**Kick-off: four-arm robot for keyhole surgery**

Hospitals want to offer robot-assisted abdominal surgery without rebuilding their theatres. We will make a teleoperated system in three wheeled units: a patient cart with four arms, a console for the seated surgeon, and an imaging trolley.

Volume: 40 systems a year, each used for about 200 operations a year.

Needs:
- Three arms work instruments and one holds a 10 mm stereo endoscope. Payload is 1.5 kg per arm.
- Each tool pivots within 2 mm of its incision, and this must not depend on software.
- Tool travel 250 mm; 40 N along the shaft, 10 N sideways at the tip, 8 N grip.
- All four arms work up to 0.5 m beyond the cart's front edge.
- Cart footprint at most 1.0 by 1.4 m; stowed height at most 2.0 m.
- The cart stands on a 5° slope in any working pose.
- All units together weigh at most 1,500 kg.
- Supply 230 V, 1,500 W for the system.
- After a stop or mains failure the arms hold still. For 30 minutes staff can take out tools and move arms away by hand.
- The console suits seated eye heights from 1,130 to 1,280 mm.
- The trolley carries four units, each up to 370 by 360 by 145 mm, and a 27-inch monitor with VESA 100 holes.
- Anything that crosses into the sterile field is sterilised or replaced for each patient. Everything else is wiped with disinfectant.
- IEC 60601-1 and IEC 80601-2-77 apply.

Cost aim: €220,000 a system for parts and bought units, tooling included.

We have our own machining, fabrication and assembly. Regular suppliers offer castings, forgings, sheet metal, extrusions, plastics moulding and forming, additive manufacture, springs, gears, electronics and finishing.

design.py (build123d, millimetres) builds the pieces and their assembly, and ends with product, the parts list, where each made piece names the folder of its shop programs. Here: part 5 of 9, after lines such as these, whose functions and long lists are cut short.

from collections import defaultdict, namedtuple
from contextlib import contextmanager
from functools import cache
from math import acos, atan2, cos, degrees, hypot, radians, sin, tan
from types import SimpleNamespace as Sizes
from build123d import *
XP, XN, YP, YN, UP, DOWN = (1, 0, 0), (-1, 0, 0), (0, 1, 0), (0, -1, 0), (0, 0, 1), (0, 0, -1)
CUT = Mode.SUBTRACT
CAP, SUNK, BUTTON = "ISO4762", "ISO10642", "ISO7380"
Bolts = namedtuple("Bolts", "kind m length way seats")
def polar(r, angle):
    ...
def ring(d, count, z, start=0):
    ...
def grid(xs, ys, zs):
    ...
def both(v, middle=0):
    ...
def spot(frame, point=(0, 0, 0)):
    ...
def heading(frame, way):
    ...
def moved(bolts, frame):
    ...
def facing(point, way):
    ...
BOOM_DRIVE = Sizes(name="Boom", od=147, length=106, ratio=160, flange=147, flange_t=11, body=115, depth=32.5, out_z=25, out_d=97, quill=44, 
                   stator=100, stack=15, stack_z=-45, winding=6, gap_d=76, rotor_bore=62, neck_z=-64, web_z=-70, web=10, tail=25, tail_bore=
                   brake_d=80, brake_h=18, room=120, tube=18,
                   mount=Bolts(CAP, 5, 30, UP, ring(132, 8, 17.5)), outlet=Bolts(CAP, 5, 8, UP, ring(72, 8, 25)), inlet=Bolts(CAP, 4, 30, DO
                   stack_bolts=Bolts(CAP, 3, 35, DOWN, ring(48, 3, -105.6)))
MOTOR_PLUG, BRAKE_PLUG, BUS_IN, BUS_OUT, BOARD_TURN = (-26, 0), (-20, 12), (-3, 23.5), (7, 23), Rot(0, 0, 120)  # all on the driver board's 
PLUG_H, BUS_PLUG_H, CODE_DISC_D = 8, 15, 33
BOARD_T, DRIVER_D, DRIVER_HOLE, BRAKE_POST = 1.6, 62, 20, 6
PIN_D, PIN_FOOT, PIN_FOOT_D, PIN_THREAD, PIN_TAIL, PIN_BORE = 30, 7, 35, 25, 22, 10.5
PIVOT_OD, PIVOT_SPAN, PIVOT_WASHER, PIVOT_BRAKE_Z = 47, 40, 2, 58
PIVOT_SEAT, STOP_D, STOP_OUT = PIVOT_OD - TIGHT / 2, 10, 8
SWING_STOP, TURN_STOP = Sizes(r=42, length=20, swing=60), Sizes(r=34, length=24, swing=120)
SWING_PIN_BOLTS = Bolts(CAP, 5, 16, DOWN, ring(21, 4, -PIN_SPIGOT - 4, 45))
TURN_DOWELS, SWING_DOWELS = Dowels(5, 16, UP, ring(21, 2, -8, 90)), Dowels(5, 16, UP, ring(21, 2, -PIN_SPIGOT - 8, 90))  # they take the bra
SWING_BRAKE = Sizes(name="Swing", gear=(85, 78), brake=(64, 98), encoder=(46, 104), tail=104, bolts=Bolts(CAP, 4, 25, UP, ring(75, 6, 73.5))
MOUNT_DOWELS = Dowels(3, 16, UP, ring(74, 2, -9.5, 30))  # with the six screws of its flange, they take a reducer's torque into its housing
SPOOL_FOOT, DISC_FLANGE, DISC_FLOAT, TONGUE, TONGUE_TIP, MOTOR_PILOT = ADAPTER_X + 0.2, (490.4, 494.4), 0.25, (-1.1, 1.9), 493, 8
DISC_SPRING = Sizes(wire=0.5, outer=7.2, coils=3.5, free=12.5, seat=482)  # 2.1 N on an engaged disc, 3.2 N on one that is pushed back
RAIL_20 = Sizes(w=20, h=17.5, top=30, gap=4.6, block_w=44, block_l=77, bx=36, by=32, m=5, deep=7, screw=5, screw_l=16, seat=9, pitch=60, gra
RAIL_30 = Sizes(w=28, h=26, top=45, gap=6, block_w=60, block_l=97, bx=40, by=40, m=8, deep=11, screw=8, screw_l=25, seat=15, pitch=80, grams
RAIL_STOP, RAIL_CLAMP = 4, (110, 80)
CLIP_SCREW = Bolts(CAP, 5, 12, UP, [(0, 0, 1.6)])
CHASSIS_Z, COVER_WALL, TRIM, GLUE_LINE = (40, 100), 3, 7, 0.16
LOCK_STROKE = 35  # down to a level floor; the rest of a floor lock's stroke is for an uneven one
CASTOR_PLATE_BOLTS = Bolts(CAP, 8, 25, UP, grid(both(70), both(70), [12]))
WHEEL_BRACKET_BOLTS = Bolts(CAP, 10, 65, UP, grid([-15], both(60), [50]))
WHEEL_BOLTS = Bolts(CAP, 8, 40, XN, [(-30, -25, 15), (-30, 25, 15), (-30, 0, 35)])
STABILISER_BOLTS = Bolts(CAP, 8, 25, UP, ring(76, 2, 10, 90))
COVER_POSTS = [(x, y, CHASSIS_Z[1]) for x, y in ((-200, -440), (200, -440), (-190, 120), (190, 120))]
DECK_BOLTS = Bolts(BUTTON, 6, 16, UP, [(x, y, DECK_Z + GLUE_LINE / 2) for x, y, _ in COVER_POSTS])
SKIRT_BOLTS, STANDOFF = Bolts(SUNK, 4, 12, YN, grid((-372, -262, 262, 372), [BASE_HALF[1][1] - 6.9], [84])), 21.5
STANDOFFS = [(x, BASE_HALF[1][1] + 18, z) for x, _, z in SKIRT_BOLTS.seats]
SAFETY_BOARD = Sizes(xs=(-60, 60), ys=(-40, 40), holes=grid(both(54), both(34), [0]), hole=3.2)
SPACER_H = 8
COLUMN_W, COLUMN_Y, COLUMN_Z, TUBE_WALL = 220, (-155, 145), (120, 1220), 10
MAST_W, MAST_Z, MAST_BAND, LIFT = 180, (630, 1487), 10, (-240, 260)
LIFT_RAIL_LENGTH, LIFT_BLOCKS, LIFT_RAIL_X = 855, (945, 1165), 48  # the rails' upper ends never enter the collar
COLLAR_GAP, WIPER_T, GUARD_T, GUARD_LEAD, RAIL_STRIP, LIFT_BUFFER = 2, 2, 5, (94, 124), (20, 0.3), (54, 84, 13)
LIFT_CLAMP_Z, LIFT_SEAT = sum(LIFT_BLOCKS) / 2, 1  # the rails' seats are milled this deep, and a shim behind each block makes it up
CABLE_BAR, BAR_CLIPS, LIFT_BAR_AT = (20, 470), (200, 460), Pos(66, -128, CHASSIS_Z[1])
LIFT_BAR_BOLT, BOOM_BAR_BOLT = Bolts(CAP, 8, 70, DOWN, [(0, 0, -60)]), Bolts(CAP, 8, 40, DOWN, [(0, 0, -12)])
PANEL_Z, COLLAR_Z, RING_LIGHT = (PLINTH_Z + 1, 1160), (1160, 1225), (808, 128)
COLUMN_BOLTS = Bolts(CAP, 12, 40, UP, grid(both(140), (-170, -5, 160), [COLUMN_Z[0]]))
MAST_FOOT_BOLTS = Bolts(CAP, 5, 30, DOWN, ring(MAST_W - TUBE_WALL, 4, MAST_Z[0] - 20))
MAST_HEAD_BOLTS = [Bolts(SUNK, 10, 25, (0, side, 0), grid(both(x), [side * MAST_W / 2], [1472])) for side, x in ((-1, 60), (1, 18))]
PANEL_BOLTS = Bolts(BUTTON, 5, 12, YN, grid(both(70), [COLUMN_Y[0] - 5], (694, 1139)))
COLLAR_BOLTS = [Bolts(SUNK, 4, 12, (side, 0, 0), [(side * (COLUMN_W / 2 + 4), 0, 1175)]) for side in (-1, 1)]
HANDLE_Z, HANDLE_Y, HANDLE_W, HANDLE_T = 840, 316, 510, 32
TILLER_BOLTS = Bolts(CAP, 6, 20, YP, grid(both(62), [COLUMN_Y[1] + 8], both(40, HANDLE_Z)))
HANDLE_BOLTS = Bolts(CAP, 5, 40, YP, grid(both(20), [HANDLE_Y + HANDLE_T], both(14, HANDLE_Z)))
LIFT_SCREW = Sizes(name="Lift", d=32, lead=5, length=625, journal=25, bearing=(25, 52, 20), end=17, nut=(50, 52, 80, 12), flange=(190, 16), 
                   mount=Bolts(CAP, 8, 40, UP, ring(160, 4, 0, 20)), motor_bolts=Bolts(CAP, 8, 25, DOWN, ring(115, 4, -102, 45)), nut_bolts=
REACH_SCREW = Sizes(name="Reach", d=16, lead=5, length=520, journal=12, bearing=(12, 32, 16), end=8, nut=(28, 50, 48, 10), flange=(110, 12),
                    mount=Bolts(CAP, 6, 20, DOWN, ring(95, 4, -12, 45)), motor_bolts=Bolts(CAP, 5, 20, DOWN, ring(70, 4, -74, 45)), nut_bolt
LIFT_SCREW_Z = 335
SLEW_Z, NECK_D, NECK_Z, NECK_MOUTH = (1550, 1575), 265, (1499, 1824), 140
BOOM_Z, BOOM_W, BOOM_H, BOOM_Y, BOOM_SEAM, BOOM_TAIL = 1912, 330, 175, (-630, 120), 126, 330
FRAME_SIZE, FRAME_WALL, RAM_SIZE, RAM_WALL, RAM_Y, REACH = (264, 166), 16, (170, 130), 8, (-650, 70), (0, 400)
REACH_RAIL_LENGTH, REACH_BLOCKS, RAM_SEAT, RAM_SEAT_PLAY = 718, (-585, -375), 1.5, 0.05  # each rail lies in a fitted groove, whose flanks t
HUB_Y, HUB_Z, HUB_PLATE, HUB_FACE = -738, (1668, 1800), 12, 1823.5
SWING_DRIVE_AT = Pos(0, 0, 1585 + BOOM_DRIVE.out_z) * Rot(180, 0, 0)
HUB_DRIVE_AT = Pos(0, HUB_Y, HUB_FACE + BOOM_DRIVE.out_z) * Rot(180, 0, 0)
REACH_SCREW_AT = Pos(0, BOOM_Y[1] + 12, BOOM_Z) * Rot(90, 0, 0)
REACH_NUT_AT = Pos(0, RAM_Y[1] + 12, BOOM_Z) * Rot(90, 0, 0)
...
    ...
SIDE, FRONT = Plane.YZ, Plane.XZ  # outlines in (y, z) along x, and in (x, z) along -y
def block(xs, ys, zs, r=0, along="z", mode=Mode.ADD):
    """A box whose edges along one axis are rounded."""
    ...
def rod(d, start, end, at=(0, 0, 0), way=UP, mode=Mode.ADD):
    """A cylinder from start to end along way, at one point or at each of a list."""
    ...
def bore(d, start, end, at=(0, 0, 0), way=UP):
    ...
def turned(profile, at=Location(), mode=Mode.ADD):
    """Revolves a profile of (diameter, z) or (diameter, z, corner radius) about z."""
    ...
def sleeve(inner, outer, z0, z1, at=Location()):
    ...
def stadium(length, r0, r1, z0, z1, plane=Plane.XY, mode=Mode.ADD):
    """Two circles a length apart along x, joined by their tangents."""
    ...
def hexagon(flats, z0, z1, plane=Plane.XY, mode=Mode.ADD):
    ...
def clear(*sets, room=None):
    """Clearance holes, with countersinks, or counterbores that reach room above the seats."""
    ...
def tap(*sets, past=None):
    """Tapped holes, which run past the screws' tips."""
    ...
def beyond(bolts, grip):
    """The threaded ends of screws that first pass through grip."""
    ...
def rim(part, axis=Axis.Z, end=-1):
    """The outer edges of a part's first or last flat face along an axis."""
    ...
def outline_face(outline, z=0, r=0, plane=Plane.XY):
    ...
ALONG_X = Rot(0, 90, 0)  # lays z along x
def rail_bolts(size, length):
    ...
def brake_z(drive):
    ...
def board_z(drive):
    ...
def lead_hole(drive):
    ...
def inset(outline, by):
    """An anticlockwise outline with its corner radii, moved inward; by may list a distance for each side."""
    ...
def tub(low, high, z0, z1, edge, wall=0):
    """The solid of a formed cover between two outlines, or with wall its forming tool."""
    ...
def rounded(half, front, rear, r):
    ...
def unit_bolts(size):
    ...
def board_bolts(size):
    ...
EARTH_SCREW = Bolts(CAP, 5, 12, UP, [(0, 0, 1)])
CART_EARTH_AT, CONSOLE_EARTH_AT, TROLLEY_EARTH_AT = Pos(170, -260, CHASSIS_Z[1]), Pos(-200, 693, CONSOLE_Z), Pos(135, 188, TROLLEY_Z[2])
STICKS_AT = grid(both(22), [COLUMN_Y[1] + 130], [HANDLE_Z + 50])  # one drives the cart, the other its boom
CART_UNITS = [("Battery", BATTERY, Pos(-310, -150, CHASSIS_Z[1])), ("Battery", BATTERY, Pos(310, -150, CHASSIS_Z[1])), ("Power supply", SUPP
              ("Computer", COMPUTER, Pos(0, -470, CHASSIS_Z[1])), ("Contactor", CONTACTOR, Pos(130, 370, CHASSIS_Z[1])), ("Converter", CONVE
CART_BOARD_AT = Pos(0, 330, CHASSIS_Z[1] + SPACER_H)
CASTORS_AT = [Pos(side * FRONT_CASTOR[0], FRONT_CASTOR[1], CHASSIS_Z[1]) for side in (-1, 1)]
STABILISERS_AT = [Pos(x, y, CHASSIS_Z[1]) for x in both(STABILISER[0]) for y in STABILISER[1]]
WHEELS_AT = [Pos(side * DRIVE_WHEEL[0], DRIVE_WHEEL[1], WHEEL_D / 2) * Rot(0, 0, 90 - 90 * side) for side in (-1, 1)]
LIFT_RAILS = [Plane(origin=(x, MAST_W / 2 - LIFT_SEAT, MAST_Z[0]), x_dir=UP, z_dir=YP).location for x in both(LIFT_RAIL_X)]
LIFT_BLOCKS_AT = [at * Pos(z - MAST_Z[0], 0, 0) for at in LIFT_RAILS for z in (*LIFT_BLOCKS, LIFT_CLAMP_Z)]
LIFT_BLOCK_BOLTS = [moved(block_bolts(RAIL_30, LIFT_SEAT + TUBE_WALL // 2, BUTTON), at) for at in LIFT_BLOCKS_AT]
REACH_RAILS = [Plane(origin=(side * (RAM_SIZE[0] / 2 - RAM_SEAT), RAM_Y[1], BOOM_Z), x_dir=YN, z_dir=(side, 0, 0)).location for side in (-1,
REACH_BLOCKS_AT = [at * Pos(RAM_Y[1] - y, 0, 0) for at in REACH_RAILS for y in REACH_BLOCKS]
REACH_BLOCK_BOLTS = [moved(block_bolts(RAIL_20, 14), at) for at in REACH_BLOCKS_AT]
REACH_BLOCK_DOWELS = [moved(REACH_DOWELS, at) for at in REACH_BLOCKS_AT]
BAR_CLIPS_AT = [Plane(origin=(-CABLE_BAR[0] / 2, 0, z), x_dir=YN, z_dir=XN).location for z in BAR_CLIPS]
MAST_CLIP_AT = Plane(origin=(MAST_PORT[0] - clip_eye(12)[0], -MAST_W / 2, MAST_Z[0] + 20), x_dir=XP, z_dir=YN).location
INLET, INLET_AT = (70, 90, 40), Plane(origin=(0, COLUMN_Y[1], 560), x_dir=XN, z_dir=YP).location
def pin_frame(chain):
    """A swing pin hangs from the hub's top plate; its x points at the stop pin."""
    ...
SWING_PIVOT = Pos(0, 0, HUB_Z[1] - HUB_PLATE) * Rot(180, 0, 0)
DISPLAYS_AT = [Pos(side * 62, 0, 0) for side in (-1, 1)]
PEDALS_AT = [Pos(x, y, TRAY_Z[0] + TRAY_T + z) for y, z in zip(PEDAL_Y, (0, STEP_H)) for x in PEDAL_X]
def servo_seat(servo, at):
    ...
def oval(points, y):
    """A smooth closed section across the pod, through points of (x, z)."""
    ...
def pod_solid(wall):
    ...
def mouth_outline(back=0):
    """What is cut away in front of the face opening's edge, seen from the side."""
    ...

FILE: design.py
def make_pod_neck():
    y, top, pod = TILT_AT[0], HANGER_NECK - 5, pod_solid(0)
    sections = lambda wall: [outline_face(rounded(half - wall, front + wall, rear - wall, 14 - wall), z) for half, front, rear, z in ((56, 285, 466, 1400), (44, 352, 424, top - 3 * wall))]
    with BuildPart() as neck:  # it tapers from the shell into the arm's cover, and hides the port
        loft(sections(0))
        loft(sections(2.5), mode=CUT)
        add(Pos(0, 0, 0.8) * pod, mode=CUT)
        block(both(GIB_W / 2 + 0.1), both(20.1, y), (top - 10, top), mode=CUT)
        block((-39, -24), both(10, y), (top - 10, top), 4, mode=CUT)  # for the displays' cables
    return neck.part


def make_face_liner():
    half = [*LINER_HALF, *[(-x, z) for x, z in LINER_HALF[-2:0:-1]]]
    section = lambda y, less: oval([(x * (1 - less / 138), POD_Z + (z - POD_Z) * (1 - less / 145)) for x, z in half], y)
    with BuildPart() as liner:
        loft([section(-40, 0), section(FACE_Y, 0)])
        loft([section(-40, 2.5), section(FACE_Y - 3, 2.5)], mode=CUT)
        slab(mouth_outline(7), -300, 300, plane=SIDE, mode=CUT)
        block(both(82), (100, FACE_Y - 3), (1362, 1440), 36, "y")  # forehead pad
        block(both(105), (105, FACE_Y - 3), both(30, EYE_Z), 14, "y")
        block(both(98), (105, 113), both(24, EYE_Z), 10, "y", CUT)
        bore(36.1, 100, FACE_Y, grid(both(EYE_SPACING / 2), [0], [EYE_Z]), YP)
        bore(12.1, 100, FACE_Y, (0, 0, HEAD_SENSOR_Z), YP)
        clear(*[moved(LINER_BOLT, at) for at in DISPLAYS_AT])
    return liner.part


def make_display():
    with BuildPart() as display:
        block(both(50), (FACE_Y, POD_FRAME_Y[0]), both(50, EYE_Z), 6, "y")
        tap(DISPLAY_BOLTS, LINER_BOLT, past=1)
    return display.part


def make_eyepiece():
    with BuildPart() as lens:
        turned([(0, 0), (36, 0), (36, 7), (42, 7), (42, 24, 3), (28, 24), (26, 19), (0, 21)])
    return lens.part


def folded_wall(plane, inner, outer, z0, z1, t, span):
    """A flange that turns up or down from a sheet's outer face z0 to z1, with its bend; the plane's x runs from inner to outer."""
    way, rise = (1 if outer > inner else -1), (1 if z1 > z0 else -1)
    slab([(inner, z0), (outer, z0, 2 * t), (outer, z1), (outer - way * t, z1), (outer - way * t, z0 + rise * t, t), (inner, z0 + rise * t)], *span, plane=plane)


def make_pedal_tray():
    half, (y0, y1), (z0, z1), t = TRAY_W / 2, TRAY_Y, TRAY_Z, TRAY_T
    with BuildPart() as tray:
        slab(mirrored([(40, y0 + 45), (62, y0), (half - 2 * t, y0), (half - 2 * t, y1 - 2 * t)]), z0, z0 + t)
        folded_wall(SIDE, y1 - 20, y1, z0, z1, t, both(half - 3 * t))
        for side in (-1, 1):
            folded_wall(FRONT, side * (half - 20), side * half, z0, CASTOR_H - 2 * t, t, (3 * t - y1, -y0))
            folded_wall(FRONT, side * (half + TRAY_EAR.out), side * (half - t), CASTOR_H, CASTOR_H - 3 * t, t, (-y0 - TRAY_EAR.length, -y0))
        clear(TRAY_BOLTS, TRAY_EAR_BOLTS, STEP_BOLTS, moved(SIDE_PEDAL_BOLTS, SIDE_PEDAL_AT))
        for x in PEDAL_X[1:]:  # the sole finds the energy pedals by these
            block(both(24, x), (255, 285), (z0, z0 + t), 4, mode=CUT)
        tap(*[moved(PEDAL_BOLTS, at) for at in PEDALS_AT[:3]])
    return tray.part


def make_pedal_step():
    z = TRAY_Z[0] + TRAY_T
    with BuildPart() as bar:
        block(both(275), both(50, 500), (z, z + STEP_H), 6, "x")
        block(both(275), both(46, 500), (z + 4, z + STEP_H - 4), 2, "x", CUT)
        tap(STEP_BOLTS, *[moved(PEDAL_BOLTS, at) for at in PEDALS_AT[3:]])
    return bar.part


def make_pedal():
    with BuildPart() as pedal:
        block(both(48), both(12), (0, 3), 6)
        block(both(34), both(46), (0, 36), 14)
        slab([(-50, 18), (50, 36), (50, 40), (-50, 40)], -40, 40, plane=SIDE, mode=CUT)
        fillet(pedal.faces().sort_by(Axis.Z)[-1].edges(), 5)
        clear(PEDAL_BOLTS)
    return pedal.part


def make_side_pedal():
    with BuildPart() as pedal:
        block(both(60), both(30), (0, 16), 26)
        fillet(rim(pedal), 6)
        tap(SIDE_PEDAL_BOLTS, past=1)
    return pedal.part


def make_pedal_hood():
    (z0, z1), foot = HOOD_Z, CROSS_Y + 1
    side = [(HOOD_Y, z0), (CROSS_Y - TRAY_T - 0.3, z0), (CROSS_Y - TRAY_T - 0.3, CONSOLE_Z), (foot, CONSOLE_Z), (foot + 4 * (z1 - CONSOLE_Z) / SILL_H, z1), (HOOD_Y, z1, 5)]
    with BuildPart() as hood:  # it lies on the sill's slope, and keeps the feet off the pedals' cables
        block(both(HOOD_W / 2, PEDAL_PORT), (HOOD_Y, foot + 5), HOOD_Z)
        block(both(HOOD_W / 2 - 3, PEDAL_PORT), (HOOD_Y + 3, foot + 5), (z0, z1 - 3), mode=CUT)
        rod(11, -14, 15, HOOD_BOLTS.seats, YN)
        slab(side, *both(HOOD_W / 2, PEDAL_PORT), plane=SIDE, mode=Mode.INTERSECT)
        clear(HOOD_BOLTS, room=25)
    return hood.part


# ---- Hand controllers
YAW_SERVO_AT = Pos(0, 0, SUPPORT_Z + 10) * Rot(180, 0, 0)
CHEEK_SERVO_AT = Plane(origin=(32, 0, CONTROLLER_SHOULDER), x_dir=YN, z_dir=XN).location
CONTROLLER_ELBOW = CONTROLLER_SHOULDER - UPPER_LINK
GRIP_AT, WRIST_TOP = Pos(WRIST_X_OFFSET, -FOREARM, GRIP_Z), GRIP_Z - GIMBAL_LINKS["Outer gimbal link"].drop - GIMBAL_LINKS["Outer gimbal link"].deep - GIMBAL_GAP
WRIST_SERVO_AT = Pos(WRIST_X_OFFSET, -FOREARM, WRIST_TOP - GIMBAL_SEAT) * Rot(0, 0, 90)


def make_controller_support():
    z = SUPPORT_Z
    with BuildPart() as bar:
        slab(mirrored([(50.5, -50.5, 49.5), (50.5, TOWER_Y[1] - CONTROLLER_AT[1])]), z, z + 26)
        slab(mirrored([(34, -34, 33), (34, 185, 12)]), z + 10, z + 26, mode=CUT)
        servo_seat(SERVO, YAW_SERVO_AT)
        bore(9, z, z + 10, (0, 45, 0))
        tap(SUPPORT_BOLTS, *SUPPORT_COVER_BOLTS)
    return bar.part


def support_solid(wall):
    outline = mirrored([(54, -54, 53), (54, TOWER_Y[1] - CONTROLLER_AT[1] + 24, 12)])
    return tub(outline, inset(outline, 2), SUPPORT_Z, SUPPORT_Z + 156, 7, wall)


def make_support_cover():
    y = TOWER_Y[1] - CONTROLLER_AT[1]
    with BuildPart() as cover:
        add(support_solid(0))
        add(support_solid(COVER_WALL), mode=CUT)
        slab([(y - 1.5, SUPPORT_Z), (y + 11.5, SUPPORT_Z), (y + 10.5, SUPPORT_Z + 70), (y - 0.5, SUPPORT_Z + 70)], -60, 60, plane=SIDE, mode=CUT)  # for the yoke and the cable
        clear(*SUPPORT_COVER_BOLTS)
    return cover.part


def make_yaw_block():
    z = SUPPORT_Z
    with BuildPart() as part:
        block(both(22), both(35), (z - 30, z - 8))
        rod(30, z - 8, z - 2)
        bore(32, z - 30, z - 12)
        clear(moved(SERVO.out_bolts, YAW_SERVO_AT))
        tap(CHEEK_BOLTS, moved(CHEEK_BOLTS, Rot(0, 0, 180)), YAW_COVER_BOLTS)
    return part.part


def yaw_solid(wall):
    outline = rounded(69, -69, 69, 47)
    return tub(outline, inset(outline, 2.5), CONTROLLER_SHOULDER + 32, SUPPORT_Z - 5, 10, wall)


def make_yaw_cover():
    with BuildPart() as cover:
        add(yaw_solid(0))
        add(yaw_solid(COVER_WALL), mode=CUT)
        slab(mirrored([(36, CONTROLLER_SHOULDER), (34, CONTROLLER_SHOULDER + 68, 8)]), -80, 80, plane=FRONT, mode=CUT)
        bore(31, -10, 0, (0, 0, SUPPORT_Z))
        bore(12, -10, 0, (0, 45, SUPPORT_Z))
        clear(YAW_COVER_BOLTS)
    return cover.part


def make_cheek():
    with BuildPart() as cheek:
        slab(mirrored([(35, CONTROLLER_SHOULDER - 35, 34), (35, SUPPORT_Z - 10, 3)]), 22, 32, plane=SIDE)
        servo_seat(SERVO, CHEEK_SERVO_AT)
        clear(CHEEK_BOLTS)
        bore(SPRING_POST, 22, 32, (0, HORN, SPRING_POST_Z), XP)
    return cheek.part


def hanging(x, y, z, way=DOWN):
    return Plane(origin=(x, y, z), x_dir=way, z_dir=XP)


def make_upper_link():
    with BuildPart() as link:
        stadium(UPPER_LINK, UPPER_BAR.r, UPPER_BAR.r, *UPPER_BAR.xs, hanging(0, 0, CONTROLLER_SHOULDER))
        clear(moved(SERVO.out_bolts, CHEEK_SERVO_AT))
        bore(5, *UPPER_BAR.xs, (0, 0, CONTROLLER_ELBOW), XP)
    return link.part


def make_upper_link_cover():
    (x0, x1), half, top, z = UPPER_BAR.xs, UPPER_BAR.r + 4, CONTROLLER_SHOULDER - 40, CONTROLLER_ELBOW
    with BuildPart() as cover:  # a sleeve, which is pushed up the link from the elbow
        block((x0 - 4, x1 + 16), both(half), (z - half, top), 5)
        stadium(UPPER_LINK, half + 0.1, half + 0.1, 0, x1 + 20, hanging(0, 0, z, UP), Mode.INTERSECT)
        for zs in ((z + 60, top - 15), (z, z + 48)):
            block((x0 - 2, x1 + 14), both(half - 2), zs, 3, mode=CUT)
        block((x0 - 0.1, x1 + 0.1), both(UPPER_BAR.r + 0.1), (z - half, top), mode=CUT)
        block((x0 - 5, x0 + 0.3), both(half + 1), (z - half, z + 46), mode=CUT)  # the forearm swings here
        block((x0 - 5, x1 + 0.1), both(half + 1), (z - half, z - 4), mode=CUT)
        bore(6, z, top, (x1 + 6, 0, 0))  # the cable's way in, and out
        bore(6, -half - 1, 0, (x1 + 6, 0, z + 6), YP)
    return cover.part


def make_crank():
    (y, z), boss = CRANK_BOSS.at, CRANK_BOSS.d / 2
    with BuildPart() as crank:  # the rod hangs from its front; the round boss under it offsets some of that weight
        stadium(CRANK, 18, 10, -20, -10, hanging(0, 0, CONTROLLER_SHOULDER, YN))
        stadium(hypot(y, z), 17, boss - 4, -20, -10, hanging(0, 0, CONTROLLER_SHOULDER, (0, y, z)))
        rod(2 * boss, CRANK_BOSS.x, -10, (0, y, CONTROLLER_SHOULDER + z), XP)
        fillet(rim(crank, Axis.X, 0), 3)
        bore(SPRING_POST, -20, -10, (0, -HORN, CONTROLLER_SHOULDER), XP)
        clear(moved(SERVO.out_bolts, Rot(0, 0, 180) * CHEEK_SERVO_AT))
        bore(5, -20, -10, (0, -CRANK, CONTROLLER_SHOULDER), XP)
    return crank.part


def make_controller_spring():
    with BuildPart() as spring:  # the room that its coils take, with a hook's eye at each end
        sleeve(HAND_SPRING.outer - 2 * HAND_SPRING.wire, HAND_SPRING.outer, 0, HAND_SPRING.fitted)
        bore(SPRING_POST + 0.05, *both(HAND_SPRING.outer), grid([0], [0], (SPRING_POST / 2, HAND_SPRING.fitted - SPRING_POST / 2)), YP)
    return spring.part


def make_spring_post(neck):
    d = SPRING_POST + 0.03
    with BuildPart() as post:  # the spring's hook lies in its neck
        turned([(0, -neck), (d, -neck), (d, -1), (d - HAND_SPRING.wire, -1), (d - HAND_SPRING.wire, 1), (d, 1), (d, 6), (0, 6)])
    return post.part


def make_parallel_rod():
    with BuildPart() as link:
        stadium(UPPER_LINK, 7, 7, *ROD_X, hanging(0, -CRANK, CONTROLLER_SHOULDER))
        bore(6, *ROD_X, grid([0], [-CRANK], (CONTROLLER_SHOULDER, CONTROLLER_ELBOW)), XP)
    return link.part


def make_forearm():
    bar, z = FOREARM_BAR, CONTROLLER_ELBOW
    with BuildPart() as arm:
        stadium(bar.length, bar.r0, bar.r1, *bar.xs, hanging(0, 0, z, YN))
        bore(6, *bar.xs, (0, 0, z), XP)
        bore(5, *bar.xs, (0, -CRANK, z), XP)
    return arm.part

def make_forearm_cover():
    bar, z, x, lap = FOREARM_BAR, CONTROLLER_ELBOW, WRIST_X_OFFSET, FOREARM_BAR.xs[1] - 0.5
    (x0, x1), wrist = bar.xs, (x, -FOREARM, 0)
    with BuildPart() as cover:  # a round boss hides the elbow, and a round post holds the wrist's motor
        block(both(14, x), (-FOREARM, 0), both(16, z), 5, "y")
        turned([(0, -22), (ELBOW_BOSS_D, -22, 5), (ELBOW_BOSS_D, lap), (0, lap)], Pos(0, 0, z) * ALONG_X)
        turned([(0, z - 18), (WRIST_POST_D, z - 18, 2), (WRIST_POST_D, WRIST_TOP, 2), (0, WRIST_TOP)], Pos(*wrist))
        block((lap, x + 15), (-46, 30), both(30, z), mode=CUT)  # the upper link swings here
        block((x - 15, x0 + 0.1), (-CRANK - 24, -CRANK + 26), (z - 10, z + 20), 4, "x", CUT)  # and the rod here
        for ys in ((-160, -CRANK - 34), (36 - FOREARM, -172)):
            block(both(12, x), ys, both(14, z), 3, "y", CUT)
        bore(ELBOW_BOSS_D - 6, -19, x0 - 3, (0, 0, z), XP)
        stadium(bar.length, bar.r0 + 0.1, bar.r1 + 0.1, x0 - 0.1, x1 + 0.1, hanging(0, 0, z, YN), CUT)
        block((x0 - 0.1, x1 + 0.1), (-bar.length - bar.r1 - 0.1, bar.r0 + 0.1), (z - 30, z), mode=CUT)
        bore(10.6, -22, x0, (0, 0, z), XP)
        block((x1, x1 + 4), (6 - FOREARM, -45), (z + 2, z + 7), mode=CUT)  # the cable's way
        bore(GIMBAL_SERVO.d + 0.4, z - 18, WRIST_TOP - GIMBAL_SEAT, wrist)
        servo_seat(GIMBAL_SERVO, WRIST_SERVO_AT)
    return cover.part


def make_shoulder_screw(length):
    with BuildPart() as screw:
        turned([(0, -8), (5, -8), (5, 0), (5.96, 0), (5.96, length), (10, length), (10, length + 4), (0, length + 4)])
        hexagon(3, length + 1.5, length + 4, mode=CUT)
    return screw.part


def gimbal_servo_at(reach):
    return Plane(origin=(reach + GIMBAL_SEAT, 0, 0), x_dir=UP, z_dir=XN).location


def shaft_socket(z0, z1):
    """Cuts the seat for a gimbal motor's shaft, with its flat."""
    with BuildPart(mode=Mode.PRIVATE) as socket:
        rod(GIMBAL_SERVO.shaft + 0.1, z0, z1)
        block(both(GIMBAL_SERVO.shaft), (GIMBAL_SERVO.flat + 0.05, GIMBAL_SERVO.shaft), (z0, z1), mode=CUT)
    add(socket.part, mode=CUT)


def make_gimbal_link(size):
    half, foot, back, wall = GIMBAL_W / 2, -size.drop - size.deep, size.reach + GIMBAL_SEAT + GIMBAL_SERVO.length, 2.5
    tip = foot + GIMBAL_SERVO.reach - GIMBAL_SEAT - GIMBAL_GAP
    with BuildPart() as link:  # the grip's centre is the origin; it turns about z, and the next motor lies flush in it on x
        slab([(0, foot), (back, foot, 18), (back, 0), (size.reach, 0), (size.reach, -size.drop, 4), (0, -size.drop)], -half, half, plane=FRONT)
        rod(GIMBAL_W, foot, -size.drop)
        rod(GIMBAL_W, size.reach, back, way=XP)
        fillet([edge for edge in link.edges() if len({tuple(numbers(face.normal_at(edge @ 0.5))) for face in link.faces() if edge in face.edges()}) > 1], 2)
        slab([(9, foot + wall), (back - wall, foot + wall, 18 - wall), (back - wall, -8), (size.reach + GIMBAL_SEAT, -8), (size.reach + GIMBAL_SEAT, -size.drop - wall, 4), (9, -size.drop - wall)],
             wall - half, half - wall, plane=FRONT, mode=CUT)
        bore(GIMBAL_SERVO.d + 0.4, size.reach + GIMBAL_SEAT, back, way=XP)
        shaft_socket(foot, tip + 0.5)
        block((0, 10), both(2), (tip - 2.5, tip + 1.5), mode=CUT)  # the lead comes through the hollow shaft
        servo_seat(GIMBAL_SERVO, gimbal_servo_at(size.reach))
    return link.part


def make_grip():
    x, z = PADDLE.x, PADDLE.z
    with BuildPart() as grip:  # two sprung finger paddles carry a magnet each, north to south; the Hall sensor between them reads the pinch
        turned([(0, -40), (18, -40), (18, -28), (12, -24), (12, 34, 5), (0, 34)])
        block(both(x + 4), both(8), both(4.5, z), 4, "y")  # the paddles' forks
        block(both(6), both(5.5), both(6, PADDLE.spring), 1)
        for side in (-1, 1):
            block(sorted((side * (x - 3.8), side * 20)), both(4.25), both(4.6, z), mode=CUT)
            bore(DISC_SPRING.outer + 0.6, PADDLE.seat, 7, (0, 0, PADDLE.spring), (side, 0, 0))
        shaft_socket(-40, -30)
        bore(3.1, -8, 8, grid(both(x), [0], [z]), YP)
        bore(5.1, -6, 6, (0, 0, z + PADDLE.length), XP)
        bore(3.5, -30, z + PADDLE.length)
    return grip.part


def make_paddle():
    hinge, shut = (PADDLE.x, 0, PADDLE.z), 6 - PADDLE.x
    blade, seat = Pos(*hinge) * Rot(0, PINCH, 0), PADDLE.seat + DISC_FLANGE[0] - DISC_SPRING.seat
    pad = spot(blade, (0, 0, PADDLE.length)), heading(blade, XP)
    with BuildPart() as paddle:  # open, its tail rests on the grip's foot; shut, its pad lies on the stem
        rod(6.8, -4, 4, hinge, YP)
        slab(corners((-0.5, 2.3), (0, PADDLE.length)), -4, 4, plane=Plane(blade * FRONT.location))
        block((9, 11.5), both(4), (PADDLE.z - 9, PADDLE.z))
        rod(13, shut, 2.6, *pad)
        turned([(0, seat - 1.5), (5, seat - 1.5), (5.6, seat), (7.6, seat), (7.6, seat + 2), (0, seat + 2)], Pos(0, 0, PADDLE.spring) * ALONG_X)
        bore(6.1, shut, shut + 3, *pad)
        bore(3.3, -4, 4, hinge, YP)
    return paddle.part


# ================================================================ Imaging trolley
UPRIGHTS_AT = [Pos(side * (SHELF[0] + UPRIGHT[0]) / 2, 0, 0) for side in (-1, 1)]
TROLLEY_CORNERS = [Pos(x, y, 0) * Rot(0, 0, turn) for (x, y), turn in zip(corners(both(TROLLEY_W / 2), both(TROLLEY_L / 2)), (180, 270, 0, 90))]
CROSS_BEAMS_AT = [Rot(0, 0, turn) * Pos(0, TROLLEY_L / 2 - 15, 0) for turn in (180, 0)]


def upright_y(z):
    return UPRIGHT_Y + (z - TROLLEY_Z[2]) * sin(radians(UPRIGHT_LEAN)) / cos(radians(UPRIGHT_LEAN))


def shelf_bolts(z, side):
    return Bolts(BUTTON, 5, 12, (-side, 0, 0), grid([side * (SHELF[0] / 2 - SHELF_T)], both(40, round(upright_y(z - 15))), [-15]))


def bumper_bolts(beam_at):
    return [moved(bolts, beam_at.inverse() * corner) for corner in TROLLEY_CORNERS for bolts in BUMPER_BOLTS]


def make_side_beam():
    with BuildPart() as beam:  # one pattern of holes serves both sides
        block(both(25), both(TROLLEY_L / 2), TROLLEY_Z[:2])
        bore(12, 0, 20, grid([0], both(TROLLEY_L / 2 - 28), [CASTOR_H]))
        bore(11, *TROLLEY_Z[:2], [(0, y, 0) for _, y, _ in UPRIGHT_BOLTS.seats])
        tap(DECK_PLATE_BOLTS._replace(seats=grid([0], (20, 150), [TROLLEY_Z[2]])), *bumper_bolts(UPRIGHTS_AT[0]), *bumper_bolts(UPRIGHTS_AT[1]))
    return beam.part


def make_cross_beam():
    with BuildPart() as beam:
        block(both(UPRIGHTS_AT[1].position.X - 25), both(15), TROLLEY_Z[:2])
        tap(DECK_PLATE_BOLTS._replace(seats=grid(both(120), [0], [TROLLEY_Z[2]])), *bumper_bolts(CROSS_BEAMS_AT[0]))
    return beam.part


def make_trolley_deck():
    with BuildPart() as deck:
        block(both(TROLLEY_W / 2), both(TROLLEY_L / 2), TROLLEY_Z[1:], 2)
        clear(DECK_PLATE_BOLTS, *[moved(UPRIGHT_BOLTS, at) for at in UPRIGHTS_AT])
        tap(moved(unit_bolts(SOCKETS), SOCKETS_AT), moved(EARTH_SCREW, TROLLEY_EARTH_AT))
    return deck.part


def make_bumper():
    z0, z1 = BUMPER_Z
    with BuildPart() as bumper:  # two ribs, with the screws between them
        for t, zs in ((BUMPER_T, BUMPER_Z), (BUMPER_T + BUMPER_RIB, (z0 + 3, z0 + 21)), (BUMPER_T + BUMPER_RIB, (z1 - 21, z1 - 3))):
            slab([(-85, 0), (0, 0), (0, -85), (t, t / 2 - 85, 4), (t, t, t + 8), (t / 2 - 85, t, 4)], *zs)
        clear(*BUMPER_BOLTS)
    return bumper.part


def make_upright(side):
    (w, h), z0, z1 = UPRIGHT, TROLLEY_Z[2], SHELF_Z[-1]
    with BuildPart() as upright:
        lean = Plane(Pos(0, UPRIGHT_Y, z0) * Rot(-UPRIGHT_LEAN, 0, 0))
        slab(corners(both(w / 2), both(h / 2)), -30, 1100, 5, lean)
        slab(corners(both(w / 2 - 3), both(h / 2 - 30)), -30, 1100, 3, lean, CUT)
        block(both(w), both(400), (z0, z1), mode=Mode.INTERSECT)
        tap(UPRIGHT_BOLTS, *[moved(shelf_bolts(z, side), UPRIGHTS_AT[side > 0].inverse() * Pos(0, 0, z)) for z in SHELF_Z])
    return upright.part


def make_shelf():
    (w, l, h), t = SHELF, SHELF_T
    with BuildPart() as shelf:  # one pattern of holes serves all four heights
        block(both(w / 2 - 2 * t), both(l / 2 - 2 * t), (-t, 0))
        for side in (-1, 1):
            folded_wall(SIDE, side * (l / 2 - 20), side * l / 2, 0, -h, t, both(w / 2 - 3 * t))
            folded_wall(FRONT, side * (w / 2 - 20), side * w / 2, 0, -h, t, both(l / 2 - 3 * t))
            clear(*[shelf_bolts(z, side) for z in SHELF_Z])
        clear(MONITOR_POST_BOLTS)
    return shelf.part


def make_shelf_doubler():
    with BuildPart() as plate:
        block(*[both(DOUBLER / 2, middle) for middle in POST_MIDDLE], (-SHELF_T - DOUBLER_T, -SHELF_T), 20)
        clear(MONITOR_POST_BOLTS)
    return plate.part


def make_monitor_post():
    x, y, z = MONITOR_AT
    with BuildPart() as post:
        block(both(35, x), (y + 30, y + 70), (SHELF_Z[-1], z + 50))
        tap(moved(MONITOR_POST_BOLTS, Pos(0, 0, SHELF_Z[-1])), VESA_PLATE_BOLTS)
    return post.part


def make_vesa_plate():
    x, y, z = MONITOR_AT
    with BuildPart() as plate:
        block(both(60, x), (y + 26, y + 30), both(60, z), 8, "y")
        clear(VESA_BOLTS, VESA_PLATE_BOLTS)
    return plate.part


def make_monitor(screen):
    (w, t, h), (x, y, z) = MONITOR, MONITOR_AT
    with BuildPart() as part:
        if screen:
            block(both(w / 2 - 6.5, x), (y - t / 2, y - t / 2 + 4), both(h / 2 - 6.5, z), 4, "y")
            block(both(w / 2 - 28, x), (y - t / 2, y - t / 2 + 1), both(h / 2 - 24, z), mode=CUT)
        else:
            block(both(w / 2, x), both(t / 2, y), both(h / 2, z), 10, "y")
            block(both(w / 2 - 5, x), (y - t / 2, y - t / 2 + 4), both(h / 2 - 5, z), 5, "y", CUT)
            tap(VESA_BOLTS, past=1)
    return part.part


# width, depth, height, the front's rake and corner, its windows (x, z, width, height) and sockets (x, z, diameter), and whether the sides have grilles
EQUIPMENT = {"Generator": (370, 350, 142, 0, 12, [(-40, 85, 110, 50), (135, 71, 76, 126), (-90, 35, 90, 26)], [(-160, 25, 16), (55, 40, 22), (55, 80, 22), (135, 40, 20), (135, 100, 20)], False),
             "Light source": (340, 340, 112, 18, 26, [(62, 60, 160, 80)], [(-75, 54, 46), (-125, 76, 20)], False),
             "Recorder": (290, 330, 104, 0, 14, [(45, 52, 180, 92), (-98, 56, 44, 12)], [], True),
             "Video processor": (320, 340, 104, 14, 26, [(-25, 56, 130, 66)], [(90, 54, 40), (-125, 32, 20)], True)}


def make_equipment(w, l, h, rake, corner, windows, sockets, vented, front):
    y, bezel = -195 - rake, 36 if rake else 22
    face = Plane(origin=(0, y, 0), x_dir=XP, z_dir=(0, *polar(1, 180 - rake)))
    with BuildPart() as part:
        block(both(w / 2), (y, l - 195), (0, h), corner if front else corner - 4, "y")
        split(bisect_by=face.offset(-bezel), keep=Keep.TOP if front else Keep.BOTTOM)
        if front and rake:
            split(bisect_by=face, keep=Keep.BOTTOM)
            fillet(part.faces().sort_by(Axis((0, 0, 0), face.z_dir))[-1].edges(), 11)
        if front:
            for x, z, wide, high in windows:
                slab(corners(both(wide / 2, x), both(high / 2, z)), -2, 0, 3, face, CUT)
            for x, z, d in sockets:
                turned([(0, -3), (d, -3), (d, 5), (0.6 * d, 5), (0.6 * d, 1), (0, 1)], face.location * Pos(x, z, 0))
        elif vented:
            with Locations(*grid(both(w / 2), [GRILLE.y + k * GRILLE.pitch for k in range(GRILLE.count)], [GRILLE.z])):
                Box(4, GRILLE.w, GRILLE.h, mode=CUT)
    return part.part


# ================================================================ The build book: copies, bodies, joints and order
places, bodies = defaultdict(list), defaultdict(list, floor=[])
joins, joints, stops, couples, loops, springs, drives, tools, cables, order = ([] for _ in range(10))
benches = [order]


def numbers(vector):
    return [round(v, 5) for v in vector]


def copy_of(piece, frame, body):
    places[piece].append(frame)
    bodies[body].append(f"{piece}-{len(places[piece])}")
    return bodies[body][-1]


def step(copies, way, travel, **more):
    benches[-1].append({"put": copies, "from": numbers(way), "travel": travel, **more})
    return copies


def put(piece, frame, body, way=UP, travel=40, **more):
    """Fits one copy, which comes from way in its own frame."""
    return step([copy_of(piece, frame, body)], heading(frame, way), travel, **more)[0]


def put_unit(parts, frame, way=UP, travel=40):
    """Fits the (piece, body) parts of one bought unit."""
    return step([copy_of(piece, frame, body) for piece, body in parts], heading(frame, way), travel)


def comes_by(frame, *moves):
    """Gives the last step a way in of several moves, from its place outward."""
    last = benches[-1][-1]
    benches[-1][-1] = {"put": last["put"], "path": [numbers(heading(frame, move)) for move in moves]}


def put_bearing(name, frame, outer, inner, way=UP, travel=30):
    return put_unit([(f"{name} outer ring", outer), (f"{name} inner ring", inner)], frame, way, travel)


def screw_name(kind, m, length):
    return f"{ {CAP: 'Cap', SUNK: 'Countersunk', BUTTON: 'Button'}[kind]} screw M{m}x{length:g}"


def fasten(frame, body, *sets, travel=None, **more):
    copies = []
    for bolts in sets:
        name = screw_name(*bolts[:3])
        copies += step([copy_of(name, frame * facing(p, bolts.way), body) for p in bolts.seats], heading(frame, bolts.way), travel or bolts.length + 2, **more)
    return copies


def latest(piece):
    return f"{piece}-{len(places[piece])}"


def dowel(frame, body, pins, into):
    """Presses a set of dowel pins into the last copy of a piece."""
    pressed = [copy_of(f"Dowel pin {pins.d}x{pins.length}", frame * facing(p, pins.way), body) for p in pins.seats]
    joins.extend([pin, latest(into), "press"] for pin in step(pressed, heading(frame, pins.way), pins.length + 2))


def reverse(pins):
    """The same dowel pins, put in from their other end."""
    return pins._replace(way=tuple(-Vector(pins.way)), seats=[tuple(Vector(p) + Vector(pins.way) * pins.length) for p in pins.seats])


@contextmanager
def bench(name, frame, way, travel):
    """What is fitted inside is built aside, and then goes in as one."""
    benches.append([])
    yield
    steps = benches.pop()
    benches[-1].append({"group": name, "steps": steps})
    step([f"@{name}"], heading(frame, way), travel)


def put_with_inserts(piece, frame, body, ends, way, travel):
    with bench(f"{piece.lower()} {len(places[piece]) + 1}", frame, way, travel):
        copy = put(piece, frame, body)
        joins.extend([put(f"Insert M{ends.m}", frame * facing(p, ends.way), body, UP, 14), copy, "press"] for p in ends.seats)
    return copy


def joint(name, kind, on, frame, axis=UP, span=None, **more):
    """A joint, and the body of the same name that it moves."""
    joints.append({"name": name, "type": kind, "on": on, "moves": name, "at": numbers(spot(frame)), "axis": numbers(heading(frame, axis)), **({"range": list(span)} if span else {}), **more})
    return name


def driven(name, by, rated, peak, speed, brake=True):
    drives.append({"joint": name, "by": list(by), "rated": rated, "peak": peak, "speed": speed, "brake": brake})


def cable(d, finish, *runs, cores=1):
    """Each run is a body, its frame, and points or (point, direction) pairs; a plain point takes the way between its neighbours. Bare cores lie side by side within d."""
    marks = [(body, frame, *(mark if len(mark) == 2 else (mark, None))) for body, frame, *row in runs for mark in row]
    points = [Vector(spot(frame, point)) for _, frame, point, _ in marks]
    legs = [Vector(), *[(b - a).normalized() for a, b in zip(points, points[1:])], Vector()]
    ways = [(Vector(heading(frame, way)) if way else before + after).normalized() for (_, frame, _, way), before, after in zip(marks, legs, legs[1:])]
    core = round(d * {1: 1, 2: 0.5, 3: 0.46, 4: 0.41, 6: 0.33, 9: 0.25}[cores], 2)
    for k in range(cores):
        side, through = Plane(origin=(0, 0, 0), z_dir=ways[0]).from_local_coords(polar(1, 360 * k / cores)), []
        for mark, point, before, way in zip(marks, points, [ways[0], *ways], ways):
            if before.dot(way) > -0.99:
                side -= (before + way) * side.dot(way) / (1 + before.dot(way))
            through.append([mark[0], numbers(point + side * (d - core) / 2), numbers(way)])
        cables.append({"d": core, "finish": finish, "through": through})


def pair(d, finish, *runs):
    cable(d, finish, *runs, cores=2)


def coil(r, z0, z1, turns, start=0):
    """The marks of a coiled cord about z, one to a quarter turn."""
    count = 4 * turns
    rise = (z1 - z0) / radians(360 * turns)
    return [((*polar(r, start + 90 * k), z0 + (z1 - z0) * k / count), (*polar(r, start + 90 * k + 90), rise)) for k in range(count + 1)]


def fit_clip(d, frame, body):
    put(f"P-clip {d}", frame, body, UP, 20)
    fasten(frame, body, CLIP_SCREW)


def fit_rail(name, size, length, frame, fixed, sliding, stations, block_name):
    """A rail with its blocks, which are pushed aside where they cover a screw."""
    rail = copy_of(name, frame, fixed)
    blocks = [copy_of(block_name, frame * Pos(x, 0, 0), sliding) for x in stations]
    step([rail, *blocks], heading(frame, UP), 40)
    bolts, reach = rail_bolts(size, length), size.block_l / 2 + 2 * size.screw
    covered = {p: (b, x) for p in bolts.seats for b, x in zip(blocks, stations) if abs(p[0] - x) < reach}
    fasten(frame, fixed, bolts._replace(seats=[p for p in bolts.seats if p not in covered]))
    for p, (b, x) in covered.items():
        push = p[0] - x + (reach if p[0] < length / 2 else -reach)
        fasten(frame, fixed, bolts._replace(seats=[p]), aside={b: numbers(heading(frame, (push, 0, 0)))})
    return [rail, *blocks]


def fit_drive(drive, frame, name, case, output, follows, ratio):
    """Builds a joint drive; the housing lies on body case, the reducer's output on body output."""
    n, rotor = drive.name, joint(f"{name} rotor", "hinge", case, frame)
    housing = put("Pitch housing" if name.startswith("pitch") else f"{n} drive housing", frame, case)
    stator = put(f"{n} motor stator", frame, case, UP, 80)
    outer, inner = put_bearing(f"{n} tail bearing", frame * Pos(0, 0, brake_z(drive)), case, rotor, DOWN, 50)
    bare = housing.startswith("Arm drive housing")  # the other reducers are screwed on through the link or plate that carries them
    if bare:
        dowel(frame, case, MOUNT_DOWELS, "Arm drive housing")
    with bench(f"{name} reducer", frame, UP, 120):
        _, flange, wave = put_unit([(f"{n} reducer housing", case), (f"{n} reducer output", output), (f"{n} wave generator", rotor)], frame)
        shaft = put(f"{n} rotor shaft", frame, rotor, DOWN)
        fasten(frame, rotor, drive.inlet)
        magnets = put(f"{n} motor rotor", frame, rotor, DOWN, 70)
    if bare:
        fasten(frame, case, drive.mount)
    _, hub = put_unit([(f"{n} brake", case), (f"{n} brake hub", rotor)], frame, DOWN, 50)
    fast = put(f"{n} rotor encoder", frame, rotor, DOWN, 30)
    put("Driver board", frame * BOARD_TURN * Pos(0, 0, board_z(drive)) * Rot(180, 0, 0), case, UP, 30)
    fasten(frame, case, drive.stack_bolts)
    tube = put(f"{n} cable tube", frame, output, UP, 150)
    slow = put(f"{n} output encoder", frame, output, DOWN, 20)
    joins.extend([[stator, housing, "glue"], [outer, housing, "press"], [inner, shaft, "press"], [magnets, shaft, "glue"], [hub, shaft, "glue"], [fast, shaft, "glue"], [tube, flange, "glue"], [slow, tube, "glue"]])
    couples.append({"follows": rotor, "drive": follows, "ratio": ratio, "between": [wave, flange], "unit": True})
    x, rim_x, face = lead_hole(drive)[0], -DRIVER_D / 2 - 1, board_z(drive) - BOARD_T
    for y in (-2, 0, 2):  # motor and brake leads go round the board's rim to their plugs
        cable(1.15, "red silicone", (case, frame * BOARD_TURN, ((x + 2.2, 0.6 * y, drive.stack_z - drive.stack - 3), (-1, 0, -2)), ((x, 0.6 * y, brake_z(drive)), DOWN), ((rim_x, y, board_z(drive) + 2), DOWN),
                                     ((rim_x, y, face - PLUG_H), DOWN), (((rim_x + MOTOR_PLUG[0]) / 2, y, face - PLUG_H - 3.5), XP), ((MOTOR_PLUG[0], y, face - PLUG_H), UP), ((MOTOR_PLUG[0], y, face), UP)))
    out = Vector(*BRAKE_PLUG).normalized()
    edge, level = out * -rim_x, lambda z: Vector(0, 0, z)
    pair(1.6, "black silicone", (case, frame * BOARD_TURN, (out * 26 + level(board_z(drive) + BRAKE_POST), out + level(-0.5)), (edge + level(board_z(drive)), DOWN), (edge + level(face - PLUG_H), DOWN),
                                 (out * 27.7 + level(face - PLUG_H - 4), -out), ((*BRAKE_PLUG, face - PLUG_H), UP), ((*BRAKE_PLUG, face), UP)))
    return stator, magnets


def fit_pivot(unit, name, frame, pin_body, case_body, housing, pin, stop_pin, on, axis, span):
    """Closes a setup pivot whose housing has been slid over its pin."""
    outer, inner = put_bearing("Pivot bearing", frame * Pos(0, 0, PIN_FOOT), case_body, pin_body, UP, 115)
    pin_at = places[pin.rpartition("-")[0]][-1]
    put("Pivot washer", pin_at * Pos(0, 0, PIN_FOOT + PIVOT_SPAN), pin_body, UP, 75)
    put("Pivot locknut", pin_at * Pos(0, 0, PIN_FOOT + PIVOT_SPAN + PIVOT_WASHER), pin_body, UP, 75)
    brake, hub = step([copy_of(f"{unit.name} brake", frame, case_body), copy_of(f"{unit.name} brake hub", pin_at, pin_body)], heading(frame, UP), 70)
    fasten(frame, case_body, unit.bolts)
    joins.extend([[outer, housing, "press"], [inner, pin, "press"], [hub, pin, "glue"]])
    joint(name, "hinge", on, frame, axis, span, holds_by=[brake, hub], after={"boom reach": REACH[1], **ROOM_FOR[name]})
    stops.extend({"joint": name, "at": end, "between": [housing, stop_pin]} for end in span)


def fit_earth(frame):
    put("Earth lug", frame, "floor")
    fasten(frame, "floor", EARTH_SCREW)


def fit_grommet(piece, frame, body, wall):
    joins.append([put(piece, frame, body, UP, 15), wall, "press"])


def fit_board(piece, size, frame, body):
    step([copy_of("Board spacer", frame * Pos(x, y, -SPACER_H), body) for x, y, _ in size.holes], heading(frame, UP), 40)
    put(piece, frame, body)
    fasten(frame, body, board_bolts(size))


def fit_screw_drive(unit, frame, nut_at, name, fixed):
    """Thrust housing, ball screw, coupling and motor of the slide called name."""
    n, screw_body = unit.name, joint(f"{name} screw", "hinge", fixed, frame)
    housing = put(f"{n} thrust housing", frame, fixed)
    outer, inner = put_bearing(f"{n} thrust bearing", frame * Pos(0, 0, -unit.bearing[2]), fixed, screw_body)
    if unit is LIFT_SCREW:  # the nut lands on it 2 mm below the end of the travel
        joins.append([put("Lift buffer", frame, fixed), housing, "glue"])
    screw, nut = step([copy_of(f"{n} screw", frame, screw_body), copy_of(f"{n} nut", nut_at, name)], heading(frame, UP), 70)
    put(f"{n} locknut", frame * Pos(0, 0, -unit.bearing[2]) * Rot(180, 0, 0), screw_body, UP, 90)
    coupling = put(f"{n} coupling", frame, screw_body, DOWN, 90)
    motor = put_unit([(f"{n} motor", fixed), (f"{n} motor shaft", screw_body)], frame, DOWN, 60)
    fasten(frame, fixed, unit.motor_bolts)
    joins.extend([[outer, housing, "press"], [inner, screw, "press"], [coupling, screw, "clamp"], [coupling, motor[1], "clamp"]])
    couples.append({"follows": screw_body, "drive": name, "ratio": -360 / unit.lead, "between": [screw, nut], "unit": True})
    return motor


def fit_base():
    here = Location()
    put("Chassis", here, "floor")
    for corner, foot in zip(("left front", "left rear", "right front", "right rear"), STABILISERS_AT):
        name = joint(f"{corner} stabiliser", "slide", "floor", foot, DOWN, (0, LOCK_STROKE))
        driven(name, put_unit([("Stabiliser", "floor"), ("Stabiliser foot", name)], foot, UP, 80), 2500, 4000, 8)
        fasten(foot, "floor", STABILISER_BOLTS)
    for side, castor, wheel in zip(("left", "right"), CASTORS_AT, WHEELS_AT):
        with bench(f"{side} castor", here, UP, 120):
            put("Castor plate", castor, "floor")
            put_unit([("Cart castor fork", "floor"), ("Cart castor wheels", "floor")], castor, DOWN)
        fasten(castor, "floor", CASTOR_PLATE_BOLTS)
        name = joint(f"{side} wheel", "hinge", "floor", wheel, XP)
        with bench(name, here, UP, 120):
            put("Wheel bracket", wheel, "floor")
            driven(name, put_unit([("Hub motor", "floor"), ("Drive wheel", name)], wheel, XP), 40, 100, 570)
            fasten(wheel, "floor", WHEEL_BOLTS)
        fasten(wheel, "floor", WHEEL_BRACKET_BOLTS)
    for x, y, z in ring(160, 4, CHASSIS_Z[1], 20):
        put("Lift post", Pos(x, y, z), "floor")
    put("Cable bar", LIFT_BAR_AT, "floor")
    fasten(LIFT_BAR_AT, "floor", LIFT_BAR_BOLT)
    fit_clip(12, LIFT_BAR_AT * BAR_CLIPS_AT[1], "floor")
    lift, screw_at, nut_at = joint("lift", "slide", "floor", Pos(0, MAST_W / 2, LIFT_BLOCKS[0]), UP, LIFT), Pos(0, 0, LIFT_SCREW_Z), Pos(0, 0, MAST_Z[0] - 20)
    with bench("lift drive", here, UP, 260):
        driven(lift, fit_screw_drive(LIFT_SCREW, screw_at, nut_at, lift, "floor"), 4500, 12000, 30)
    fasten(screw_at, "floor", LIFT_SCREW.mount)
    with bench("mast", here, UP, 380):
        put("Mast", here, lift)
        put("Mast foot", here, lift, DOWN)
        fasten(here, lift, MAST_FOOT_BOLTS)
        for at in LIFT_RAILS:
            guide, *_ = fit_rail("Lift rail", RAIL_30, LIFT_RAIL_LENGTH, at, lift, "floor", [z - MAST_Z[0] for z in LIFT_BLOCKS], "Lift rail block")
            joins.append([put("Rail cover strip", at * Pos(RAIL_STOP, 0, RAIL_30.h - RAIL_STRIP[1]), lift, XP, LIFT_RAIL_LENGTH), guide, "glue"])
            put("Lift rail clamp", at * Pos(LIFT_CLAMP_Z - MAST_Z[0], 0, 0), "floor")  # the two hold the mast whatever screw, coupling and motor do
        for at in LIFT_BLOCKS_AT:
            put("Lift shim", at, "floor")
        fit_clip(12, MAST_CLIP_AT, lift)
    fasten(nut_at, lift, LIFT_SCREW.nut_bolts)
    with bench("column", here, UP, 1450):
        foot, column = put("Column foot", here, "floor"), put("Column", here, "floor")
    fasten(here, "floor", COLUMN_BOLTS, *LIFT_BLOCK_BOLTS)
    fit_grommet("Column grommet", facing((0, COLUMN_Y[1], 200), YP), "floor", column)
    fit_earth(CART_EARTH_AT)
    for piece, size, at in CART_UNITS:
        put(piece, at, "floor")
        fasten(at, "floor", unit_bolts(size))
    fit_board("Safety board", SAFETY_BOARD, CART_BOARD_AT, "floor")
    for post in COVER_POSTS:
        put("Cover post", Pos(*post), "floor")
    for place in STANDOFFS:
        put("Skirt standoff", Plane(origin=place, x_dir=XP, z_dir=YN).location, "floor")
    with bench("base covers", here, UP, 1500):
        skirt, shell = put("Base skirt", here, "floor"), put("Base shell", here, "floor")
    fasten(here, "floor", DECK_BOLTS, SKIRT_BOLTS)
    band, top = put("Plinth band", here, "floor", UP, 1200), put("Plinth top", here, "floor", UP, 1100)
    collar, wiper, guard = (put(piece, here, "floor", UP, 360) for piece in ("Column collar", "Mast wiper", "Collar guard"))
    joins.extend([[wiper, collar, "glue"], [guard, wiper, "glue"]])
    panel = put("Column panel", here, "floor", YN)
    light = put("Ring light", facing((0, COLUMN_Y[0] - 5, RING_LIGHT[0]), YN), "floor")
    put("Mains inlet", INLET_AT, "floor")
    tiller = put_with_inserts("Tiller", here, "floor", beyond(HANDLE_BOLTS, HANDLE_T), YP, 40)
    fasten(here, "floor", *COLLAR_BOLTS, PANEL_BOLTS, TILLER_BOLTS, moved(unit_bolts(INLET), INLET_AT))
    put("Handle", here, "floor", YP)
    fasten(here, "floor", HANDLE_BOLTS)
    button = put("Stop button", Pos(0, COLUMN_Y[1] + 80, HANDLE_Z + 50), "floor", UP, 50)
    joins.extend([put("Thumb stick", Pos(*place), "floor"), tiller, "clamp"] for place in STICKS_AT)
    # The plinth lies loose under the panel. With panel, inlet and screws off, it and the base covers slide up the column, clear of batteries and boards.
    joins.append([column, foot, "weld"])  # a MIG fillet
    joins.extend([[shell, skirt, "glue"], [top, band, "glue"]])  # solvent cement, ABS to ABS
    joins.extend([[band, shell, "rests"], [light, panel, "glue"], [button, tiller, "clamp"]])

def fit_boom():
    here, swing, reach, hub = Location(), "boom swing", "boom reach", "hub"
    with bench("neck", here, UP, 60):
        put("Neck foot", here, swing)
        with bench("swing drive", here, UP, 40):
            motor = fit_drive(BOOM_DRIVE, SWING_DRIVE_AT, swing, swing, "lift", swing, -BOOM_DRIVE.ratio)
        fasten(SWING_DRIVE_AT, swing, BOOM_DRIVE.mount)
        put("Neck tube", here, swing, UP, 150)
        put_bearing("Slewing bearing", here, swing, "lift", DOWN)
        fasten(here, swing, SLEW_OUTER_BOLTS)
        put("Neck cover", here, swing, DOWN, 300)
        fasten(here, swing, NECK_COVER_BOLTS, travel=70)
        put("Mast head", here, "lift", DOWN, 100)
        fasten(here, "lift", SLEW_INNER_BOLTS, SWING_OUTPUT_BOLTS)
        for turn in (0, 180):
            put("Mast shim", Rot(0, 0, turn), "lift", YP)
    fasten(here, "lift", *MAST_HEAD_BOLTS)
    # Boom swing and reach are freed only while the load switches of all four floor locks are made, and the locks rise only with the boom run in.
    # With boom and arms run right out to the side, the centre of gravity stays inside the locks, whose shoes bear further out still.
    locked = {drive["joint"]: LOCK_STROKE for drive in drives if drive["joint"].endswith("stabiliser")}
    driven(joint(swing, "hinge", "lift", Pos(0, 0, SLEW_Z[0]), UP, both(90), after=locked), motor, 137, 168, 10)
    put("Boom frame", here, swing)
    fasten(here, swing, NECK_BOLTS)
    joint(reach, "slide", swing, Pos(0, REACH_BLOCKS[0], BOOM_Z), YN, REACH, after=locked)
    with bench("ram", here, YP, 800):
        with bench("reach drive", here, YP, 40):
            driven(reach, fit_screw_drive(REACH_SCREW, REACH_SCREW_AT, REACH_NUT_AT, reach, swing), 700, 2000, 40)
        put("Boom end plate", here, swing, UP, 200)
        fasten(REACH_SCREW_AT, swing, REACH_SCREW.mount)
        with bench("boom cable bar", here, YN, 20):
            put("Cable bar", BOOM_BAR_AT, swing)
            for at in BAR_CLIPS_AT:
                fit_clip(7, BOOM_BAR_AT * at, swing)
        fasten(BOOM_BAR_AT, swing, BOOM_BAR_BOLT)
        with bench("ram tube", here, YN, 500):
            put("Ram", here, reach)
            put("Ram end plate", here, reach, YP)
            fasten(here, reach, RAM_END_BOLTS)
            for at in REACH_RAILS:
                fit_rail("Reach rail", RAIL_20, REACH_RAIL_LENGTH, at, reach, swing, [RAM_Y[1] - y for y in REACH_BLOCKS], "Reach rail block")
        fasten(REACH_NUT_AT, reach, REACH_SCREW.nut_bolts)
        for at in REACH_BLOCKS_AT:
            put("Reach shim", at, swing)
    fasten(here, swing, FRAME_END_BOLTS, *REACH_BLOCK_BOLTS)
    for pins in REACH_BLOCK_DOWELS:
        dowel(here, swing, pins, "Boom frame")
    with bench("boom sleeve", here, YN, 800):
        cover, face = put("Boom sleeve", here, swing), put("Boom face", here, swing, YN)
    fasten(here, swing, SLEEVE_BOLTS)
    put("Boom tail", here, swing, YP, 220)
    fasten(here, swing, BOOM_TAIL_BOLTS, travel=220)
    with bench("nose", here, YN, 120):
        put("Ram nose", here, reach)
        with bench("hub drive", here, UP, 80):
            motor = fit_drive(BOOM_DRIVE, HUB_DRIVE_AT, hub, reach, hub, hub, BOOM_DRIVE.ratio)
        fasten(HUB_DRIVE_AT, reach, BOOM_DRIVE.mount)
        put_bearing("Hub bearing", here, reach, hub, DOWN)
        fasten(here, reach, HUB_OUTER_BOLTS)
    fasten(here, reach, NOSE_BOLTS, travel=70)
    put("Ram nose cover", here, reach, YN, 190)
    fasten(here, reach, *NOSE_COVER_BOLTS)
    driven(joint(hub, "hinge", reach, Pos(0, HUB_Y, HUB_FACE), UP, both(150)), motor, 137, 168, 15)
    joins.append([face, cover, "glue"])
    with bench("hub", here, DOWN, 40):
        top = put("Hub top", here, hub)
        for n, chain in enumerate(CHAINS, 1):
            at, link = pin_frame(chain), Pos(*chain.pivot, 0) * Rot(0, 0, chain.swing)
            stop_pin = put("Swing stop pin", at * Pos(SWING_STOP.r, 0, STOP_OUT - SWING_STOP.length), hub)
            dowel(at, hub, SWING_DOWELS, "Hub top")
            pin = put("Swing pin", at, hub)
            fasten(at, hub, SWING_PIN_BOLTS)
            knuckle = put("Left knuckle" if chain.crank > 0 else "Right knuckle", link, f"swing {n}", DOWN, 130)
            fit_pivot(SWING_BRAKE, f"swing {n}", link * SWING_PIVOT, hub, f"swing {n}", knuckle, pin, stop_pin, hub, DOWN, both(SWING_STOP.swing, chain.middle - chain.swing))
            joins.append([stop_pin, top, "press"])
    fasten(here, hub, HUB_INNER_BOLTS, HUB_OUTPUT_BOLTS, travel=150)
    with bench("hub housing", here, DOWN, 140):
        floor = put("Hub housing", here, hub)
        put("Junction box", JUNCTION_AT, hub)
        fasten(JUNCTION_AT, hub, unit_bolts(JUNCTION))
        joins.append([put("Aiming laser", Pos(0, LASER_Y, HUB_Z[0]), hub, DOWN), floor, "glue"])
    fasten(here, hub, HUB_TOP_BOLTS)
